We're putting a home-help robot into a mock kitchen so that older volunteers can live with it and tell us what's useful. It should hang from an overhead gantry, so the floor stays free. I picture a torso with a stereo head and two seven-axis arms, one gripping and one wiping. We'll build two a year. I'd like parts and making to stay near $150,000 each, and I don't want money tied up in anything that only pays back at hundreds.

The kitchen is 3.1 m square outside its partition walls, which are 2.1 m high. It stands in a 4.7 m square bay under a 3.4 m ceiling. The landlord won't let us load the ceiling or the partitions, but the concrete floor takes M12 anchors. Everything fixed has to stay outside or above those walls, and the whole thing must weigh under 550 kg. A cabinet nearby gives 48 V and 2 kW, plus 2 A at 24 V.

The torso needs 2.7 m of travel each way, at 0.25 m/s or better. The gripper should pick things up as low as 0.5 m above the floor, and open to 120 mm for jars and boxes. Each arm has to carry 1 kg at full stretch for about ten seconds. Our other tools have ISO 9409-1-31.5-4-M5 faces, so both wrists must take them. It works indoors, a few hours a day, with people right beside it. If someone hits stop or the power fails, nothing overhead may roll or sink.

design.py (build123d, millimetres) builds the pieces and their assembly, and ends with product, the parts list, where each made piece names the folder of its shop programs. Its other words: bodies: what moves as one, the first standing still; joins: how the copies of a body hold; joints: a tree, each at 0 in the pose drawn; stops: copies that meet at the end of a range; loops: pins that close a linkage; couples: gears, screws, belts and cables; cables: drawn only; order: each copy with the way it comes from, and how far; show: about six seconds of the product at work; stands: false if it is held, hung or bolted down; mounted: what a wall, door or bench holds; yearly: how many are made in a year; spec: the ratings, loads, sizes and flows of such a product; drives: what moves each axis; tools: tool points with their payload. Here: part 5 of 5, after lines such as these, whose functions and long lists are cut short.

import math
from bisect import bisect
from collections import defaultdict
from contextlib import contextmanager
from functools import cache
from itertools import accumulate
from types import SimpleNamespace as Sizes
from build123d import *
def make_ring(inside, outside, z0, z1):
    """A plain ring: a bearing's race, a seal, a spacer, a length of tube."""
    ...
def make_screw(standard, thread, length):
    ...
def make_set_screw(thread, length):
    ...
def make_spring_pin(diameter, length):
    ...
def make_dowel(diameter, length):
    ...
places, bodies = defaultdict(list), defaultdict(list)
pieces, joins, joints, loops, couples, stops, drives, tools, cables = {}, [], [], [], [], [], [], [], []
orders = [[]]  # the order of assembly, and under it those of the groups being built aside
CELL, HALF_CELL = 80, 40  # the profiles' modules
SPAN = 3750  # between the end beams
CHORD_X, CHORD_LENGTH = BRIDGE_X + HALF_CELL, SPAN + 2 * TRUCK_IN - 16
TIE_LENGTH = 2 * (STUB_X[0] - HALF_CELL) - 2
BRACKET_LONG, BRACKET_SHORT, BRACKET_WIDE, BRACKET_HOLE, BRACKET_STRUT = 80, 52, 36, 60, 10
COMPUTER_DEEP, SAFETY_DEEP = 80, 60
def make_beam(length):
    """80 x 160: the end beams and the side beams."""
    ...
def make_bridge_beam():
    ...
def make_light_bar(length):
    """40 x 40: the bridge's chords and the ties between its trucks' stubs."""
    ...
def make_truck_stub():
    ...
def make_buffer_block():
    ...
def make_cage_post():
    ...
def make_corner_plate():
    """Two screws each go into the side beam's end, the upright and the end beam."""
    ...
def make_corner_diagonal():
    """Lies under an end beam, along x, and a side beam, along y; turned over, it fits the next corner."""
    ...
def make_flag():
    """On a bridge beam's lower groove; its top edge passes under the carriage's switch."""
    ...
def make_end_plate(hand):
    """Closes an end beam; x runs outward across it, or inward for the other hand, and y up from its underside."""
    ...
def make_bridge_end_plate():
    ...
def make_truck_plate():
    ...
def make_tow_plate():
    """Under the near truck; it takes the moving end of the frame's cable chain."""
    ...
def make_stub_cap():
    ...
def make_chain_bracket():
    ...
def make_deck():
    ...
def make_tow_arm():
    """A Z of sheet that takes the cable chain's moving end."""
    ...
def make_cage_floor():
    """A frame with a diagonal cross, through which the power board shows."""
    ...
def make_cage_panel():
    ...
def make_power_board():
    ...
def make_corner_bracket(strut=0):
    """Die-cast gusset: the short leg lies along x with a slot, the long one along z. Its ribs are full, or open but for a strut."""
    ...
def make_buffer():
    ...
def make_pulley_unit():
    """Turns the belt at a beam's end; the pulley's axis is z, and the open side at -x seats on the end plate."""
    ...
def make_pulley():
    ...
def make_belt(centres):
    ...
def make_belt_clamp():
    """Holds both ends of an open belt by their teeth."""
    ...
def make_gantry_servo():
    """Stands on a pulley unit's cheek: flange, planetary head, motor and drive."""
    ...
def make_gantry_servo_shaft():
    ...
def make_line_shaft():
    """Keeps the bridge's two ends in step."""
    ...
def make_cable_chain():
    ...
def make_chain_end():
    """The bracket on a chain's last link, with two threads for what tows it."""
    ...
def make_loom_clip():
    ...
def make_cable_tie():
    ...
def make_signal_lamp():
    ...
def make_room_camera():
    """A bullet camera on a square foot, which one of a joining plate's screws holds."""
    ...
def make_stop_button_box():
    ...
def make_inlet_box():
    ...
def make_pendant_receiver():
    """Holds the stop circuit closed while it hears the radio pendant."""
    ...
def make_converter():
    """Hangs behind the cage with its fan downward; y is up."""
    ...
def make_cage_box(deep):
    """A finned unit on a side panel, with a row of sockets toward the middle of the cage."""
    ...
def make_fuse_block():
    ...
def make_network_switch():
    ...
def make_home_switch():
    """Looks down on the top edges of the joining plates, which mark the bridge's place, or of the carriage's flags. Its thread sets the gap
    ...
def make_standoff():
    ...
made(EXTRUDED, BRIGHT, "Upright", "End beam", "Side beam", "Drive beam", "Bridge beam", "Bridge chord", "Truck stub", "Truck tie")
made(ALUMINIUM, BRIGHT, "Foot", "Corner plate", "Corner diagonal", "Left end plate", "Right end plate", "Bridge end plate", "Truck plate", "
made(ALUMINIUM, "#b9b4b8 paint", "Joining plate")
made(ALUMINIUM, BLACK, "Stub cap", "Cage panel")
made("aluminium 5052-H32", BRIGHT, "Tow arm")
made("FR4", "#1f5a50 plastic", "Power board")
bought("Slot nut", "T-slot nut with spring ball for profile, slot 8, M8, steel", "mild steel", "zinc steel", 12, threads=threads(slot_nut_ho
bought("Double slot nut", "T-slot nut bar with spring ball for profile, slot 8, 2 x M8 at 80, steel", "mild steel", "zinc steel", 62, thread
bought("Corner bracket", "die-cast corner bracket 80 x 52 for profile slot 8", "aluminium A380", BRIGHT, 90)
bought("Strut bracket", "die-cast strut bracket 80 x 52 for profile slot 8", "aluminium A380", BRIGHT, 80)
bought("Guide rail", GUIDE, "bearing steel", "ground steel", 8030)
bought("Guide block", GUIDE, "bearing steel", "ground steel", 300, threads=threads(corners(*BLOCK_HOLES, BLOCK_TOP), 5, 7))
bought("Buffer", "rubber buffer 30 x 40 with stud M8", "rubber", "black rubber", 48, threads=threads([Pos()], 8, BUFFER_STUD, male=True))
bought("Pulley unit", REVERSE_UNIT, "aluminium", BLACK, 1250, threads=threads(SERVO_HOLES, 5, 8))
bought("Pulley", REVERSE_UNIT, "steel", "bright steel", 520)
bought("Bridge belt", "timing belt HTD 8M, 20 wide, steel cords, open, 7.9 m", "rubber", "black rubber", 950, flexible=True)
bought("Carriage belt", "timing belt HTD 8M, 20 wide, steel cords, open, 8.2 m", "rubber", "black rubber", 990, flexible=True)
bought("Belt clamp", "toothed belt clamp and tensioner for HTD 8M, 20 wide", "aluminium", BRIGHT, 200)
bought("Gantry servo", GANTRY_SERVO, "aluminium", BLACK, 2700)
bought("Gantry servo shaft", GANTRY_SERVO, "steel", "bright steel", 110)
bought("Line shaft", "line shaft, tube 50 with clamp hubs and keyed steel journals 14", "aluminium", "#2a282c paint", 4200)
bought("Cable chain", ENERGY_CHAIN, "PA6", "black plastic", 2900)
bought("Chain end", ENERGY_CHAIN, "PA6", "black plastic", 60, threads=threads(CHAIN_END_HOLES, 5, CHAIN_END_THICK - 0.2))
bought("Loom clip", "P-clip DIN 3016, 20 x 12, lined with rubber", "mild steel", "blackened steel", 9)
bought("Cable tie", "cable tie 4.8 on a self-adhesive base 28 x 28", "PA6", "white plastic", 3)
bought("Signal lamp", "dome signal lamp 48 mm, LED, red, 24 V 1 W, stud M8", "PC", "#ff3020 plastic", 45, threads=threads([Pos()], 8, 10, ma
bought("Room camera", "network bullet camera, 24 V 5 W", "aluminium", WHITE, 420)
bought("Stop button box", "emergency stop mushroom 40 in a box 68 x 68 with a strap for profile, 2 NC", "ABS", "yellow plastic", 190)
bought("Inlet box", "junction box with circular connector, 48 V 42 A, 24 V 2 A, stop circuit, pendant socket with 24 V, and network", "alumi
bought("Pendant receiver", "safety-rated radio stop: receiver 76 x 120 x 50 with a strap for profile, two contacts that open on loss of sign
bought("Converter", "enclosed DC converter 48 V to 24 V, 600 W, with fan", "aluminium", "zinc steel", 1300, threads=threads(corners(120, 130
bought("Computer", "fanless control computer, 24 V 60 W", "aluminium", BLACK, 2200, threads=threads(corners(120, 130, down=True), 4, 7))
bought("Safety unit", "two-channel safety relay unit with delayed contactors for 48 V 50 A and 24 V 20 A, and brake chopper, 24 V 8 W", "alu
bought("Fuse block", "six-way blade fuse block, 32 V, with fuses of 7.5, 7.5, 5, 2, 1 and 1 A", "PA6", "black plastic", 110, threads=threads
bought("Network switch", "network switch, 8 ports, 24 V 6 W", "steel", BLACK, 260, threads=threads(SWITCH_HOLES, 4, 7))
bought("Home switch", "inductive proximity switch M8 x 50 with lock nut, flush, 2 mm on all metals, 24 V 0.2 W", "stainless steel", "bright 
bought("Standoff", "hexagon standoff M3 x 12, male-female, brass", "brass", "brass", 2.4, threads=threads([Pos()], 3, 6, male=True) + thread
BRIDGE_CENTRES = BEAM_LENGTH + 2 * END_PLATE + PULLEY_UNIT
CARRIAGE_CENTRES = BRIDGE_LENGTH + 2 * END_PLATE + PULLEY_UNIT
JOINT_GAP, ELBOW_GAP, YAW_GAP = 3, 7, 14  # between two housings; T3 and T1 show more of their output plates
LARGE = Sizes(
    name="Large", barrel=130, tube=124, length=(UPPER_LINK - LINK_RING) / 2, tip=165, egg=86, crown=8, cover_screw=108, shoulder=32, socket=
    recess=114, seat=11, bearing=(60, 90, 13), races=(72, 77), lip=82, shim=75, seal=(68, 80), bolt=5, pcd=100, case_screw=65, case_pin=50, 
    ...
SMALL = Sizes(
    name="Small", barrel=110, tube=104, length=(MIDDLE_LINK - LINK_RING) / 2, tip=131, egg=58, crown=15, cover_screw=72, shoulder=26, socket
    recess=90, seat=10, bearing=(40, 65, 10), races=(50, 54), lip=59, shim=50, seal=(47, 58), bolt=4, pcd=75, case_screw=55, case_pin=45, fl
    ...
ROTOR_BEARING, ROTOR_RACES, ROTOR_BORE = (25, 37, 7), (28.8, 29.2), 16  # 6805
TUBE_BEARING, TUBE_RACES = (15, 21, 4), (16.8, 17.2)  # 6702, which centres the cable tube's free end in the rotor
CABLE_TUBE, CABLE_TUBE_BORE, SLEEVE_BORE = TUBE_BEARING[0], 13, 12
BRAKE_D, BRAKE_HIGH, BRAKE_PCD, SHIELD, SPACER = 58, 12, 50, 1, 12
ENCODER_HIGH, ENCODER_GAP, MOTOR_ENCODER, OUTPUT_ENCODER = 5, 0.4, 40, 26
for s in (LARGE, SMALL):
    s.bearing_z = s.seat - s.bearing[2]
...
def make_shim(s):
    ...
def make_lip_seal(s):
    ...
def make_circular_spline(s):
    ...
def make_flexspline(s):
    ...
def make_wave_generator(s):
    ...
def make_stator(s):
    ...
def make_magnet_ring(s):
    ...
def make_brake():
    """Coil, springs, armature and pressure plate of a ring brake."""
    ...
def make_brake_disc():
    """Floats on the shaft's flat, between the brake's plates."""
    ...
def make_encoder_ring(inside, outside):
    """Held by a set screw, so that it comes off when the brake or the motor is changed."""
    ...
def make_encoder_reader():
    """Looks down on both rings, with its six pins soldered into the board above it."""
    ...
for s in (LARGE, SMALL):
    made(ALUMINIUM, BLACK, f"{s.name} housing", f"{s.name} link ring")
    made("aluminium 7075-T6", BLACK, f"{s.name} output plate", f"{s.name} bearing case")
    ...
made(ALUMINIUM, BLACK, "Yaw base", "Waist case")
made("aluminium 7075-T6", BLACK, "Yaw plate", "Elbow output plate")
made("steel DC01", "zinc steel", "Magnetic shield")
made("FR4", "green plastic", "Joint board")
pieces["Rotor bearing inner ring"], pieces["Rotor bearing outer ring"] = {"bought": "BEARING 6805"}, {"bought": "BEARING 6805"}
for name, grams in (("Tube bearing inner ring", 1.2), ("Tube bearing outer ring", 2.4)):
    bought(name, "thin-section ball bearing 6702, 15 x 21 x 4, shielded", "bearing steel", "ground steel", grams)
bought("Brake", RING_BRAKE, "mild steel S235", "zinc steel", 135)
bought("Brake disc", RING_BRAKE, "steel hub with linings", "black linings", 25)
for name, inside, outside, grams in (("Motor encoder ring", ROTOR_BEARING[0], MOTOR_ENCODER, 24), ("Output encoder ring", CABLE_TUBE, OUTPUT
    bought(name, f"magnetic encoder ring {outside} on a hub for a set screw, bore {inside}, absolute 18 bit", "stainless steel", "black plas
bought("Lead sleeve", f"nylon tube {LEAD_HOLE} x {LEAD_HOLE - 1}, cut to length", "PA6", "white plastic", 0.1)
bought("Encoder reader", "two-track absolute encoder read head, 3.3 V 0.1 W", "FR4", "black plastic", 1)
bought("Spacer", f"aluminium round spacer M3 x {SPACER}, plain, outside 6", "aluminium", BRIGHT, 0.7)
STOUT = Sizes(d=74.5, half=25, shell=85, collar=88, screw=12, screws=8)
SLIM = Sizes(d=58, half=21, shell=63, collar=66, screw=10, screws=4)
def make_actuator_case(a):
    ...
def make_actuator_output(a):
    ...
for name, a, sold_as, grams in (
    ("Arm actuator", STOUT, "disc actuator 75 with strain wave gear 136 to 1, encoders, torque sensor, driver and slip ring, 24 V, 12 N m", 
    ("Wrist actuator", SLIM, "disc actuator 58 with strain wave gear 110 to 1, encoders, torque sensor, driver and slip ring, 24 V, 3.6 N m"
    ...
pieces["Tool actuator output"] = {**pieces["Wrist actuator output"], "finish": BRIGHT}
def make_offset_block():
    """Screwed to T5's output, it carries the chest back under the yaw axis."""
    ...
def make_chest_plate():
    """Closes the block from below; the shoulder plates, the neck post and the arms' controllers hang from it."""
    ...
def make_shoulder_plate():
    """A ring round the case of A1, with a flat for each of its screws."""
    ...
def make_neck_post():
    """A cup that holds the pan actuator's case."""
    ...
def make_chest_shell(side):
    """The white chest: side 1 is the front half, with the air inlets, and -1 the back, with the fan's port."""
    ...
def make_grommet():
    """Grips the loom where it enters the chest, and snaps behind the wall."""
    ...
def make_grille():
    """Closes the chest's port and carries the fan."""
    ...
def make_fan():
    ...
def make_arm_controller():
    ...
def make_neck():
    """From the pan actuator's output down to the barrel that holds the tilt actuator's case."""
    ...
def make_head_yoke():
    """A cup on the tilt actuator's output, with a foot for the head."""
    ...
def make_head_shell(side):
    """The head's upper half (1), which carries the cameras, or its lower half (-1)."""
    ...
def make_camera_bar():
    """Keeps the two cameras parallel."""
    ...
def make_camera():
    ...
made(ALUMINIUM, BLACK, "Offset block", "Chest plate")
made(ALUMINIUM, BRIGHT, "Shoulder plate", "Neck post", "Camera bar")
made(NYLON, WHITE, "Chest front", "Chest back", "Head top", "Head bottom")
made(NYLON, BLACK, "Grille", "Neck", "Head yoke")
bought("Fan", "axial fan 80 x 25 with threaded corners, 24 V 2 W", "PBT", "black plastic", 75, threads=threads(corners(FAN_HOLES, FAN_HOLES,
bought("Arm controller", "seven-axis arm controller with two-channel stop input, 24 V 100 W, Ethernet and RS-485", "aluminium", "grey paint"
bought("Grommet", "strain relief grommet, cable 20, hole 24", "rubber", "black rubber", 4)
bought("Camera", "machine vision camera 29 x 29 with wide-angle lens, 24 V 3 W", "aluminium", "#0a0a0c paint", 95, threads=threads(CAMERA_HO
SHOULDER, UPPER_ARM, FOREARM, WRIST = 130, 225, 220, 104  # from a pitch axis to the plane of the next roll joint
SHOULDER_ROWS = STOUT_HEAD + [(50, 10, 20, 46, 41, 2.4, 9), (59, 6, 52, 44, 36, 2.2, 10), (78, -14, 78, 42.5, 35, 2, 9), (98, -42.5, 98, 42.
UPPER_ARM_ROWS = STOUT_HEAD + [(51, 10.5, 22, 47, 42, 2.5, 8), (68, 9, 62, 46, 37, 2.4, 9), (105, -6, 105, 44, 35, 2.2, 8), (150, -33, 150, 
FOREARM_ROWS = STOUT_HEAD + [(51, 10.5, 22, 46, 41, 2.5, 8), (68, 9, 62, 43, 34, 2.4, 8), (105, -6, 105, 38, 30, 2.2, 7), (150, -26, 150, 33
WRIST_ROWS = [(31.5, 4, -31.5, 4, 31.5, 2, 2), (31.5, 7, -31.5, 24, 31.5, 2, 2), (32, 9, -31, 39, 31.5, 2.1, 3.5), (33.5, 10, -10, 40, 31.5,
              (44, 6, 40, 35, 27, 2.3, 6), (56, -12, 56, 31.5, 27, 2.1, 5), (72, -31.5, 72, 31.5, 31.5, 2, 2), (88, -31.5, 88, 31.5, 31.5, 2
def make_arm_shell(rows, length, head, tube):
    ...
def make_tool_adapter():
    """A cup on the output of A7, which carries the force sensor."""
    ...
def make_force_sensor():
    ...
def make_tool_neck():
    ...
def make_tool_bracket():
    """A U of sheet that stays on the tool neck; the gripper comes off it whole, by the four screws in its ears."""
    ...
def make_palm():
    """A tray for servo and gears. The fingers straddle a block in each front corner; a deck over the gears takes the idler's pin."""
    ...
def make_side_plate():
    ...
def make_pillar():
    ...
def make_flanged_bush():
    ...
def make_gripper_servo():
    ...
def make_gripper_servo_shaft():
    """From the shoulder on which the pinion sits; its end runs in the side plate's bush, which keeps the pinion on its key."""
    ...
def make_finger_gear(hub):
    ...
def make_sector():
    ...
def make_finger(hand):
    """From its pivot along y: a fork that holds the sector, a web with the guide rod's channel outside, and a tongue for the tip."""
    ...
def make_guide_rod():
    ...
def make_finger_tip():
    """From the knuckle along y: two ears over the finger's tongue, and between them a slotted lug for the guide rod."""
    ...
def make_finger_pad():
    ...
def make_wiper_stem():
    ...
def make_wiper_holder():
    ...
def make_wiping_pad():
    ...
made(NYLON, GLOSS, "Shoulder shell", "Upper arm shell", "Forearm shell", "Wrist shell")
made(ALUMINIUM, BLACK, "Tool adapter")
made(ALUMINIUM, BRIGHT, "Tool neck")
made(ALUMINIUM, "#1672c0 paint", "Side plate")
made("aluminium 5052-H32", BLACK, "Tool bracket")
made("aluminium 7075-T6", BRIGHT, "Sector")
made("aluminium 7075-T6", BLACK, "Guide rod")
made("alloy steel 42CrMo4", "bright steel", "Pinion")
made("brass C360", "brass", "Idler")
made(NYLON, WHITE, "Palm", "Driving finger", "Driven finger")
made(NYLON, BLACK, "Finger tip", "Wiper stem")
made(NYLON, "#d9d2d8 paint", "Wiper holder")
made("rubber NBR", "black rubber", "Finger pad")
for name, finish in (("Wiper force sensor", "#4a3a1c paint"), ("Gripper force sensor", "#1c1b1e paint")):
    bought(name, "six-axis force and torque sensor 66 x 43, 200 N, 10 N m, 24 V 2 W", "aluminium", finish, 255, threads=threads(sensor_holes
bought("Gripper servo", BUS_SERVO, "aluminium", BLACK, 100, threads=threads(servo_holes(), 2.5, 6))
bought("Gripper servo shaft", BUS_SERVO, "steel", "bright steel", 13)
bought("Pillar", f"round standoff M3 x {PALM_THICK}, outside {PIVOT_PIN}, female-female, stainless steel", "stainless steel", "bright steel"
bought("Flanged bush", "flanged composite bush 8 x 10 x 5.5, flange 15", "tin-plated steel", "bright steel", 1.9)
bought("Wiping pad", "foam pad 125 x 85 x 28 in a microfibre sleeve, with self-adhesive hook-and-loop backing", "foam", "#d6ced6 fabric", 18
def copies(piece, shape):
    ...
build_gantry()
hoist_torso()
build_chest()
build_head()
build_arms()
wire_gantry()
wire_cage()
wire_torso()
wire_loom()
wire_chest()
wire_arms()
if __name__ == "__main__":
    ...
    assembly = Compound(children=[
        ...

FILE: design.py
        *copies("Room camera", make_room_camera()),  # Room camera
        *copies("Right end plate", make_end_plate(1)),  # Right end plate
        *copies("Buffer", make_buffer()),  # Buffer
        *copies("Left end plate", make_end_plate(-1)),  # Left end plate
        *copies("Signal lamp", make_signal_lamp()),  # Signal lamp
        *copies("Side beam", make_beam(SPAN + CELL)),  # Side beam
        *copies("Corner bracket", make_corner_bracket()),  # Corner bracket
        *copies("Strut bracket", make_corner_bracket(BRACKET_STRUT)),  # Strut bracket
        *copies("Cable tie", make_cable_tie()),  # Cable tie
        *copies("Corner plate", make_corner_plate()),  # Corner plate
        *copies("Corner diagonal", make_corner_diagonal()),  # Corner diagonal
        *copies("Stop button box", make_stop_button_box()),  # Stop button box
        *copies("Inlet box", make_inlet_box()),  # Inlet box
        *copies("Pendant receiver", make_pendant_receiver()),  # Pendant receiver
        *copies("Pulley unit", make_pulley_unit()),  # Pulley unit
        *copies("Pulley", make_pulley()),  # Pulley
        *copies("Line shaft", make_line_shaft()),  # Line shaft
        *copies("Gantry servo", make_gantry_servo()),  # Gantry servo
        *copies("Gantry servo shaft", make_gantry_servo_shaft()),  # Gantry servo shaft
        *copies("Truck plate", make_truck_plate()),  # Truck plate
        *copies("Belt clamp", make_belt_clamp()),  # Belt clamp
        *copies("Home switch", make_home_switch()),  # Home switch
        *copies("Truck stub", make_truck_stub()),  # Truck stub
        *copies("Truck tie", make_light_bar(TIE_LENGTH)),  # Truck tie
        *copies("Stub cap", make_stub_cap()),  # Stub cap
        *copies("Tow plate", make_tow_plate()),  # Tow plate
        *copies("Bridge beam", make_bridge_beam()),  # Bridge beam
        *copies("Buffer block", make_buffer_block()),  # Buffer block
        *copies("Flag", make_flag()),  # Flag
        *copies("Bridge chord", make_light_bar(CHORD_LENGTH)),  # Bridge chord
        *copies("Chain bracket", make_chain_bracket()),  # Chain bracket
        *copies("Cable chain", make_cable_chain()),  # Cable chain
        *copies("Chain end", make_chain_end()),  # Chain end
        *copies("Bridge end plate", make_bridge_end_plate()),  # Bridge end plate
        *copies("Deck", make_deck()),  # Deck
        *copies("Tow arm", make_tow_arm()),  # Tow arm
        *copies("Cage floor", make_cage_floor()),  # Cage floor
        *copies("Cage post", make_cage_post()),  # Cage post
        *copies("Standoff", make_standoff()),  # Standoff
        *copies("Power board", make_power_board()),  # Power board
        *copies("Network switch", make_network_switch()),  # Network switch
        *copies("Cage panel", make_cage_panel()),  # Cage panel
        *copies("Computer", make_cage_box(COMPUTER_DEEP)),  # Computer
        *copies("Safety unit", make_cage_box(SAFETY_DEEP)),  # Safety unit
        *copies("Fuse block", make_fuse_block()),  # Fuse block
        *copies("Converter", make_converter()),  # Converter
        *copies("Bridge belt", make_belt(BRIDGE_CENTRES)),  # Bridge belt
        *copies("Carriage belt", make_belt(CARRIAGE_CENTRES)),  # Carriage belt
        *copies("Yaw base", make_yaw_base()),  # Yaw base
        *copies("Large bearing case", make_bearing_case(LARGE)),  # Large bearing case
        *copies("Large lip seal", make_lip_seal(LARGE)),  # Large lip seal
        *copies("Large roller outer ring", make_roller_outer_ring(LARGE)),  # Large roller outer ring
        *copies("Large roller inner ring", make_roller_inner_ring(LARGE)),  # Large roller inner ring
        *copies("Large hub", make_hub(LARGE)),  # Large hub
        *copies("Large shim", make_shim(LARGE)),  # Large shim
        *copies("Large cable tube", make_cable_tube(LARGE)),  # Large cable tube
        *copies("Large cable sleeve", make_cable_sleeve(LARGE)),  # Large cable sleeve
        *copies("Large flexspline", make_flexspline(LARGE)),  # Large flexspline
        *copies("Large circular spline", make_circular_spline(LARGE)),  # Large circular spline
        *copies("Large motor case", make_motor_case(LARGE)),  # Large motor case
        *copies("Large stator", make_stator(LARGE)),  # Large stator
        *copies("Rotor bearing outer ring", make_ring(ROTOR_RACES[1], ROTOR_BEARING[1], 0, ROTOR_BEARING[2])),  # Rotor bearing outer ring
        *copies("Rotor bearing inner ring", make_ring(ROTOR_BEARING[0], ROTOR_RACES[0], 0, ROTOR_BEARING[2])),  # Rotor bearing inner ring
        *copies("Tube bearing outer ring", make_ring(TUBE_RACES[1], TUBE_BEARING[1], 0, TUBE_BEARING[2])),  # Tube bearing outer ring
        *copies("Tube bearing inner ring", make_ring(TUBE_BEARING[0], TUBE_RACES[0], 0, TUBE_BEARING[2])),  # Tube bearing inner ring
        *copies("Large rotor shaft", make_rotor_shaft(LARGE)),  # Large rotor shaft
        *copies("Large magnet ring", make_magnet_ring(LARGE)),  # Large magnet ring
        *copies("Large end shield", make_end_shield(LARGE)),  # Large end shield
        *copies("Large wave generator", make_wave_generator(LARGE)),  # Large wave generator
        *copies("Brake", make_brake()),  # Brake
        *copies("Brake disc", make_brake_disc()),  # Brake disc
        *copies("Lead sleeve", make_lead_sleeve()),  # Lead sleeve
        *copies("Magnetic shield", make_magnetic_shield()),  # Magnetic shield
        *copies("Motor encoder ring", make_encoder_ring(ROTOR_BEARING[0], MOTOR_ENCODER)),  # Motor encoder ring
        *copies("Yaw plate", make_yaw_plate()),  # Yaw plate
        *copies("Output encoder ring", make_encoder_ring(CABLE_TUBE, OUTPUT_ENCODER)),  # Output encoder ring
        *copies("Spacer", make_ring(3.2, 6, 0, SPACER)),  # Spacer
        *copies("Joint board", make_joint_board()),  # Joint board
        *copies("Encoder reader", make_encoder_reader()),  # Encoder reader
        *copies("Large housing", make_housing(LARGE)),  # Large housing
        *copies("Large output plate", make_output_plate(LARGE, LARGE, JOINT_GAP)),  # Large output plate
        *copies("Large link ring", make_link_ring(LARGE)),  # Large link ring
        *copies("Loom clip", make_loom_clip()),  # Loom clip
        *copies("Elbow output plate", make_output_plate(LARGE, SMALL, ELBOW_GAP)),  # Elbow output plate
        *copies("Small housing", make_housing(SMALL)),  # Small housing
        *copies("Small link ring", make_link_ring(SMALL)),  # Small link ring
        *copies("Small bearing case", make_bearing_case(SMALL)),  # Small bearing case
        *copies("Small lip seal", make_lip_seal(SMALL)),  # Small lip seal
        *copies("Small roller outer ring", make_roller_outer_ring(SMALL)),  # Small roller outer ring
        *copies("Small roller inner ring", make_roller_inner_ring(SMALL)),  # Small roller inner ring
        *copies("Small hub", make_hub(SMALL)),  # Small hub
        *copies("Small shim", make_shim(SMALL)),  # Small shim
        *copies("Small cable tube", make_cable_tube(SMALL)),  # Small cable tube
        *copies("Small cable sleeve", make_cable_sleeve(SMALL)),  # Small cable sleeve
        *copies("Small flexspline", make_flexspline(SMALL)),  # Small flexspline
        *copies("Small circular spline", make_circular_spline(SMALL)),  # Small circular spline
        *copies("Small motor case", make_motor_case(SMALL)),  # Small motor case
        *copies("Small stator", make_stator(SMALL)),  # Small stator
        *copies("Small rotor shaft", make_rotor_shaft(SMALL)),  # Small rotor shaft
        *copies("Small magnet ring", make_magnet_ring(SMALL)),  # Small magnet ring
        *copies("Small end shield", make_end_shield(SMALL)),  # Small end shield
        *copies("Small wave generator", make_wave_generator(SMALL)),  # Small wave generator
        *copies("Small output plate", make_output_plate(SMALL, SMALL, JOINT_GAP)),  # Small output plate
        *copies("Waist case", make_waist_case()),  # Waist case
        *copies("Large cover", make_cover(LARGE)),  # Large cover
        *copies("Small cover", make_cover(SMALL)),  # Small cover
        *copies("Offset block", make_offset_block()),  # Offset block
        *copies("Chest plate", make_chest_plate()),  # Chest plate
        *copies("Shoulder plate", make_shoulder_plate()),  # Shoulder plate
        *copies("Neck post", make_neck_post()),  # Neck post
        *copies("Arm controller", make_arm_controller()),  # Arm controller
        *copies("Arm actuator case", make_actuator_case(STOUT)),  # Arm actuator case
        *copies("Arm actuator output", make_actuator_output(STOUT)),  # Arm actuator output
        *copies("Neck actuator case", make_actuator_case(SLIM)),  # Neck actuator case
        *copies("Neck actuator output", make_actuator_output(SLIM)),  # Neck actuator output
        *copies("Neck", make_neck()),  # Neck
        *copies("Chest front", make_chest_shell(1)),  # Chest front
        *copies("Chest back", make_chest_shell(-1)),  # Chest back
        *copies("Grommet", make_grommet()),  # Grommet
        *copies("Grille", make_grille()),  # Grille
        *copies("Fan", make_fan()),  # Fan
        *copies("Head yoke", make_head_yoke()),  # Head yoke
        *copies("Head top", make_head_shell(1)),  # Head top
        *copies("Camera bar", make_camera_bar()),  # Camera bar
        *copies("Camera", make_camera()),  # Camera
        *copies("Head bottom", make_head_shell(-1)),  # Head bottom
        *copies("Shoulder shell", make_arm_shell(SHOULDER_ROWS, SHOULDER, STOUT, STOUT)),  # Shoulder shell
        *copies("Upper arm shell", make_arm_shell(UPPER_ARM_ROWS, UPPER_ARM, STOUT, STOUT)),  # Upper arm shell
        *copies("Forearm shell", make_arm_shell(FOREARM_ROWS, FOREARM, STOUT, SLIM)),  # Forearm shell
        *copies("Wrist actuator case", make_actuator_case(SLIM)),  # Wrist actuator case
        *copies("Wrist actuator output", make_actuator_output(SLIM)),  # Wrist actuator output
        *copies("Wrist shell", make_arm_shell(WRIST_ROWS, WRIST, SLIM, SLIM)),  # Wrist shell
        *copies("Tool actuator output", make_actuator_output(SLIM)),  # Tool actuator output
        *copies("Tool adapter", make_tool_adapter()),  # Tool adapter
        *copies("Wiper force sensor", make_force_sensor()),  # Wiper force sensor
        *copies("Tool neck", make_tool_neck()),  # Tool neck
        *copies("Wiper stem", make_wiper_stem()),  # Wiper stem
        *copies("Wiper holder", make_wiper_holder()),  # Wiper holder
        *copies("Wiping pad", make_wiping_pad()),  # Wiping pad
        *copies("Gripper force sensor", make_force_sensor()),  # Gripper force sensor
        *copies("Tool bracket", make_tool_bracket()),  # Tool bracket
        *copies("Palm", make_palm()),  # Palm
        *copies("Gripper servo", make_gripper_servo()),  # Gripper servo
        *copies("Gripper servo shaft", make_gripper_servo_shaft()),  # Gripper servo shaft
        *copies("Pinion", make_finger_gear(True)),  # Pinion
        *copies("Idler", make_finger_gear(False)),  # Idler
        *copies("Sector", make_sector()),  # Sector
        *copies("Guide rod", make_guide_rod()),  # Guide rod
        *copies("Pillar", make_pillar()),  # Pillar
        *copies("Flanged bush", make_flanged_bush()),  # Flanged bush
        *copies("Driving finger", make_finger(1)),  # Driving finger
        *copies("Finger tip", make_finger_tip()),  # Finger tip
        *copies("Finger pad", make_finger_pad()),  # Finger pad
        *copies("Driven finger", make_finger(-1)),  # Driven finger
        *copies("Side plate", make_side_plate()),  # Side plate
        *copies("Countersunk screw M3x8", make_screw("ISO10642", 3, 8)),  # Countersunk screw M3x8
        *copies("Countersunk screw M3x10", make_screw("ISO10642", 3, 10)),  # Countersunk screw M3x10
        *copies("Countersunk screw M3x12", make_screw("ISO10642", 3, 12)),  # Countersunk screw M3x12
        *copies("Countersunk screw M3x16", make_screw("ISO10642", 3, 16)),  # Countersunk screw M3x16
        *copies("Countersunk screw M4x12", make_screw("ISO10642", 4, 12)),  # Countersunk screw M4x12
        *copies("Countersunk screw M4x55", make_screw("ISO10642", 4, 55)),  # Countersunk screw M4x55
        *copies("Countersunk screw M5x10", make_screw("ISO10642", 5, 10)),  # Countersunk screw M5x10
        *copies("Countersunk screw M5x14", make_screw("ISO10642", 5, 14)),  # Countersunk screw M5x14
        *copies("Countersunk screw M5x16", make_screw("ISO10642", 5, 16)),  # Countersunk screw M5x16
        *copies("Countersunk screw M5x65", make_screw("ISO10642", 5, 65)),  # Countersunk screw M5x65
        *copies("Countersunk screw M6x16", make_screw("ISO10642", 6, 16)),  # Countersunk screw M6x16
        *copies("Countersunk screw M6x25", make_screw("ISO10642", 6, 25)),  # Countersunk screw M6x25
        *copies("Countersunk screw M6x60", make_screw("ISO10642", 6, 60)),  # Countersunk screw M6x60
        *copies("Countersunk screw M8x20", make_screw("ISO10642", 8, 20)),  # Countersunk screw M8x20
        *copies("Countersunk screw M8x30", make_screw("ISO10642", 8, 30)),  # Countersunk screw M8x30
        *copies("Cap screw M3x8", make_screw("ISO4762", 3, 8)),  # Cap screw M3x8
        *copies("Cap screw M4x16", make_screw("ISO4762", 4, 16)),  # Cap screw M4x16
        *copies("Cap screw M4x30", make_screw("ISO4762", 4, 30)),  # Cap screw M4x30

        *copies("Cap screw M4x35", make_screw("ISO4762", 4, 35)),  # Cap screw M4x35
        *copies("Cap screw M5x16", make_screw("ISO4762", 5, 16)),  # Cap screw M5x16
        *copies("Cap screw M5x18", make_screw("ISO4762", 5, 18)),  # Cap screw M5x18
        *copies("Cap screw M5x22", make_screw("ISO4762", 5, 22)),  # Cap screw M5x22
        *copies("Cap screw M5x35", make_screw("ISO4762", 5, 35)),  # Cap screw M5x35
        *copies("Cap screw M5x50", make_screw("ISO4762", 5, 50)),  # Cap screw M5x50
        *copies("Cap screw M6x20", make_screw("ISO4762", 6, 20)),  # Cap screw M6x20
        *copies("Cap screw M6x30", make_screw("ISO4762", 6, 30)),  # Cap screw M6x30
        *copies("Cap screw M8x20", make_screw("ISO4762", 8, 20)),  # Cap screw M8x20
        *copies("Cap screw M8x22", make_screw("ISO4762", 8, 22)),  # Cap screw M8x22
        *copies("Cap screw M8x30", make_screw("ISO4762", 8, 30)),  # Cap screw M8x30
        *copies("Cap screw M8x35", make_screw("ISO4762", 8, 35)),  # Cap screw M8x35
        *copies("Button screw M2.5x6", make_screw("ISO7380", 2.5, 6)),  # Button screw M2.5x6
        *copies("Button screw M3x8", make_screw("ISO7380", 3, 8)),  # Button screw M3x8
        *copies("Button screw M3x12", make_screw("ISO7380", 3, 12)),  # Button screw M3x12
        *copies("Button screw M3x18", make_screw("ISO7380", 3, 18)),  # Button screw M3x18
        *copies("Button screw M3x28", make_screw("ISO7380", 3, 28)),  # Button screw M3x28
        *copies("Button screw M3x30", make_screw("ISO7380", 3, 30)),  # Button screw M3x30
        *copies("Button screw M4x8", make_screw("ISO7380", 4, 8)),  # Button screw M4x8
        *copies("Button screw M4x12", make_screw("ISO7380", 4, 12)),  # Button screw M4x12
        *copies("Button screw M5x10", make_screw("ISO7380", 5, 10)),  # Button screw M5x10
        *copies("Button screw M5x30", make_screw("ISO7380", 5, 30)),  # Button screw M5x30
        *copies("Button screw M6x16", make_screw("ISO7380", 6, 16)),  # Button screw M6x16
        *copies("Button screw M8x16", make_screw("ISO7380", 8, 16)),  # Button screw M8x16
        *copies("Button screw M8x20", make_screw("ISO7380", 8, 20)),  # Button screw M8x20
        *copies("Set screw M3x4", make_set_screw(3, 4)),  # Set screw M3x4
        *copies("Set screw M3x6", make_set_screw(3, 6)),  # Set screw M3x6
        *copies("Tapping screw 2.9x9.5", make_screw("TAPPING", 2.9, 9.5)),  # Tapping screw 2.9x9.5
        *copies("Spring pin 3x16", make_spring_pin(3, 16)),  # Spring pin 3x16
        *copies("Spring pin 3x20", make_spring_pin(3, 20)),  # Spring pin 3x20
        *copies("Spring pin 3x30", make_spring_pin(3, 30)),  # Spring pin 3x30
        *copies("Spring pin 4x12", make_spring_pin(4, 12)),  # Spring pin 4x12
        *copies("Spring pin 4x30", make_spring_pin(4, 30)),  # Spring pin 4x30
        *copies("Spring pin 4x45", make_spring_pin(4, 45)),  # Spring pin 4x45
        *copies("Spring pin 4x50", make_spring_pin(4, 50)),  # Spring pin 4x50
        *copies("Spring pin 6x10", make_spring_pin(6, 10)),  # Spring pin 6x10
        *copies("Dowel 5x20", make_dowel(5, 20)),  # Dowel 5x20
        *copies("Dowel 5x28", make_dowel(5, 28)),  # Dowel 5x28
    ])

REACH = {"bridge": -250, "carriage": 200, "T1": -25, "T2": -16, "T3": 14, "T4": 2, "T5": 15, "head pan": -20, "head tilt": 15,
         "gripper A1": -15, "gripper A2": -10, "gripper A3": 15, "gripper A4": 20, "gripper A5": 25, "gripper A6": -20, "gripper A7": 40, "driving finger": 45}
WIPE = {"wiper A1": 8, "wiper A2": 18, "wiper A3": -10, "wiper A4": -22, "wiper A5": 12, "wiper A6": -15, "wiper A7": 30}

product = {
    "name": "Ceiling gantry home robot",
    "yearly": 2,
    "pieces": {name: piece for name, piece in pieces.items() if places[name]},
    "bodies": {"frame": [], **bodies},
    "joins": joins,
    "joints": joints,
    "stops": stops,
    "loops": loops,
    "couples": couples,
    "drives": drives,
    "tools": tools,
    # The cabinet, which stands elsewhere, has the mains, the 48 V supply and a fuse for each of the lines from the inlet box; nothing here is over 48 V.
    # 48 V, 10 A each: to the bridge's servo, and through the frame's chain to the carriage's servo; each of these cables also has the servo's bus and torque-off pair.
    # 48 V, 30 A: through both chains to the safety unit's terminals, and on to the power board; a second cable takes the torso's branch to the contactor and back.
    # Stop circuit: two contacts of each of the four buttons, and of the radio pendant's receiver at the inlet box's socket, reach the safety unit through the chains. It stops all axes, the arms' by a pair in the loom to their
    #   controllers' stop inputs, and 0.5 s later cuts every drive: the torso's 48 V and the 24 V of arms, neck and gripper by its contactors, the gantry's servos by their torque-off inputs.
    #   The brakes of gantry and torso close; the arms have none, and sink against their gears.
    # 48 V, switched: fused at 10 A to T1's board, and at 15 A through T1's cable tube to T2's and on from board to board, on 1.5 mm2 with XT30 plugs of 15 A; the fieldbus from the computer has JST GH plugs.
    #   Each joint board drives its motor (three brown leads and an MR30 plug, 6 A, 11 at peak) and its brake (a blue pair and a JST PH plug, 0.33 A), and carries the encoders' reader.
    # 48 V, not switched, fused at 15 A: to the converter, whose 24 V goes to the fuse block.
    # 24 V, not switched: 5 A to the computer with the network switch, 2 A to the safety unit, and in the loom 1 A each to the fan and to the cameras.
    # 24 V, switched: 7.5 A to each arm controller (100 W), in the loom with their network. The far controller also runs the neck's two actuators.
    #   A flat cable of 20 cores, drawn as one, runs from each controller to A1, and from slip ring to slip ring on to the force sensor and the gripper's servo
    # 24 V and network from the inlet box: the room camera, the lamps and the pendant's receiver. The trucks' home switches are read by the inputs of the carriage's servo, and the deck's by the safety unit.
    "cables": cables,
    "order": orders[0],
    "show": [
        {"move": REACH, "seconds": 2},
        {"move": {**WIPE, "driving finger": 5, "head pan": 25}, "seconds": 1},
        {"move": {name: -angle / 2 for name, angle in WIPE.items()}, "seconds": 1},
        {"move": dict.fromkeys([*REACH, *WIPE], 0), "seconds": 2},
    ],
    "spec": {"grams": 430000, "volts": 48, "watts": 2000},
    "stands": False,
    "mounted": [f"Foot-{k + 1}" for k in range(len(places["Foot"]))],
}
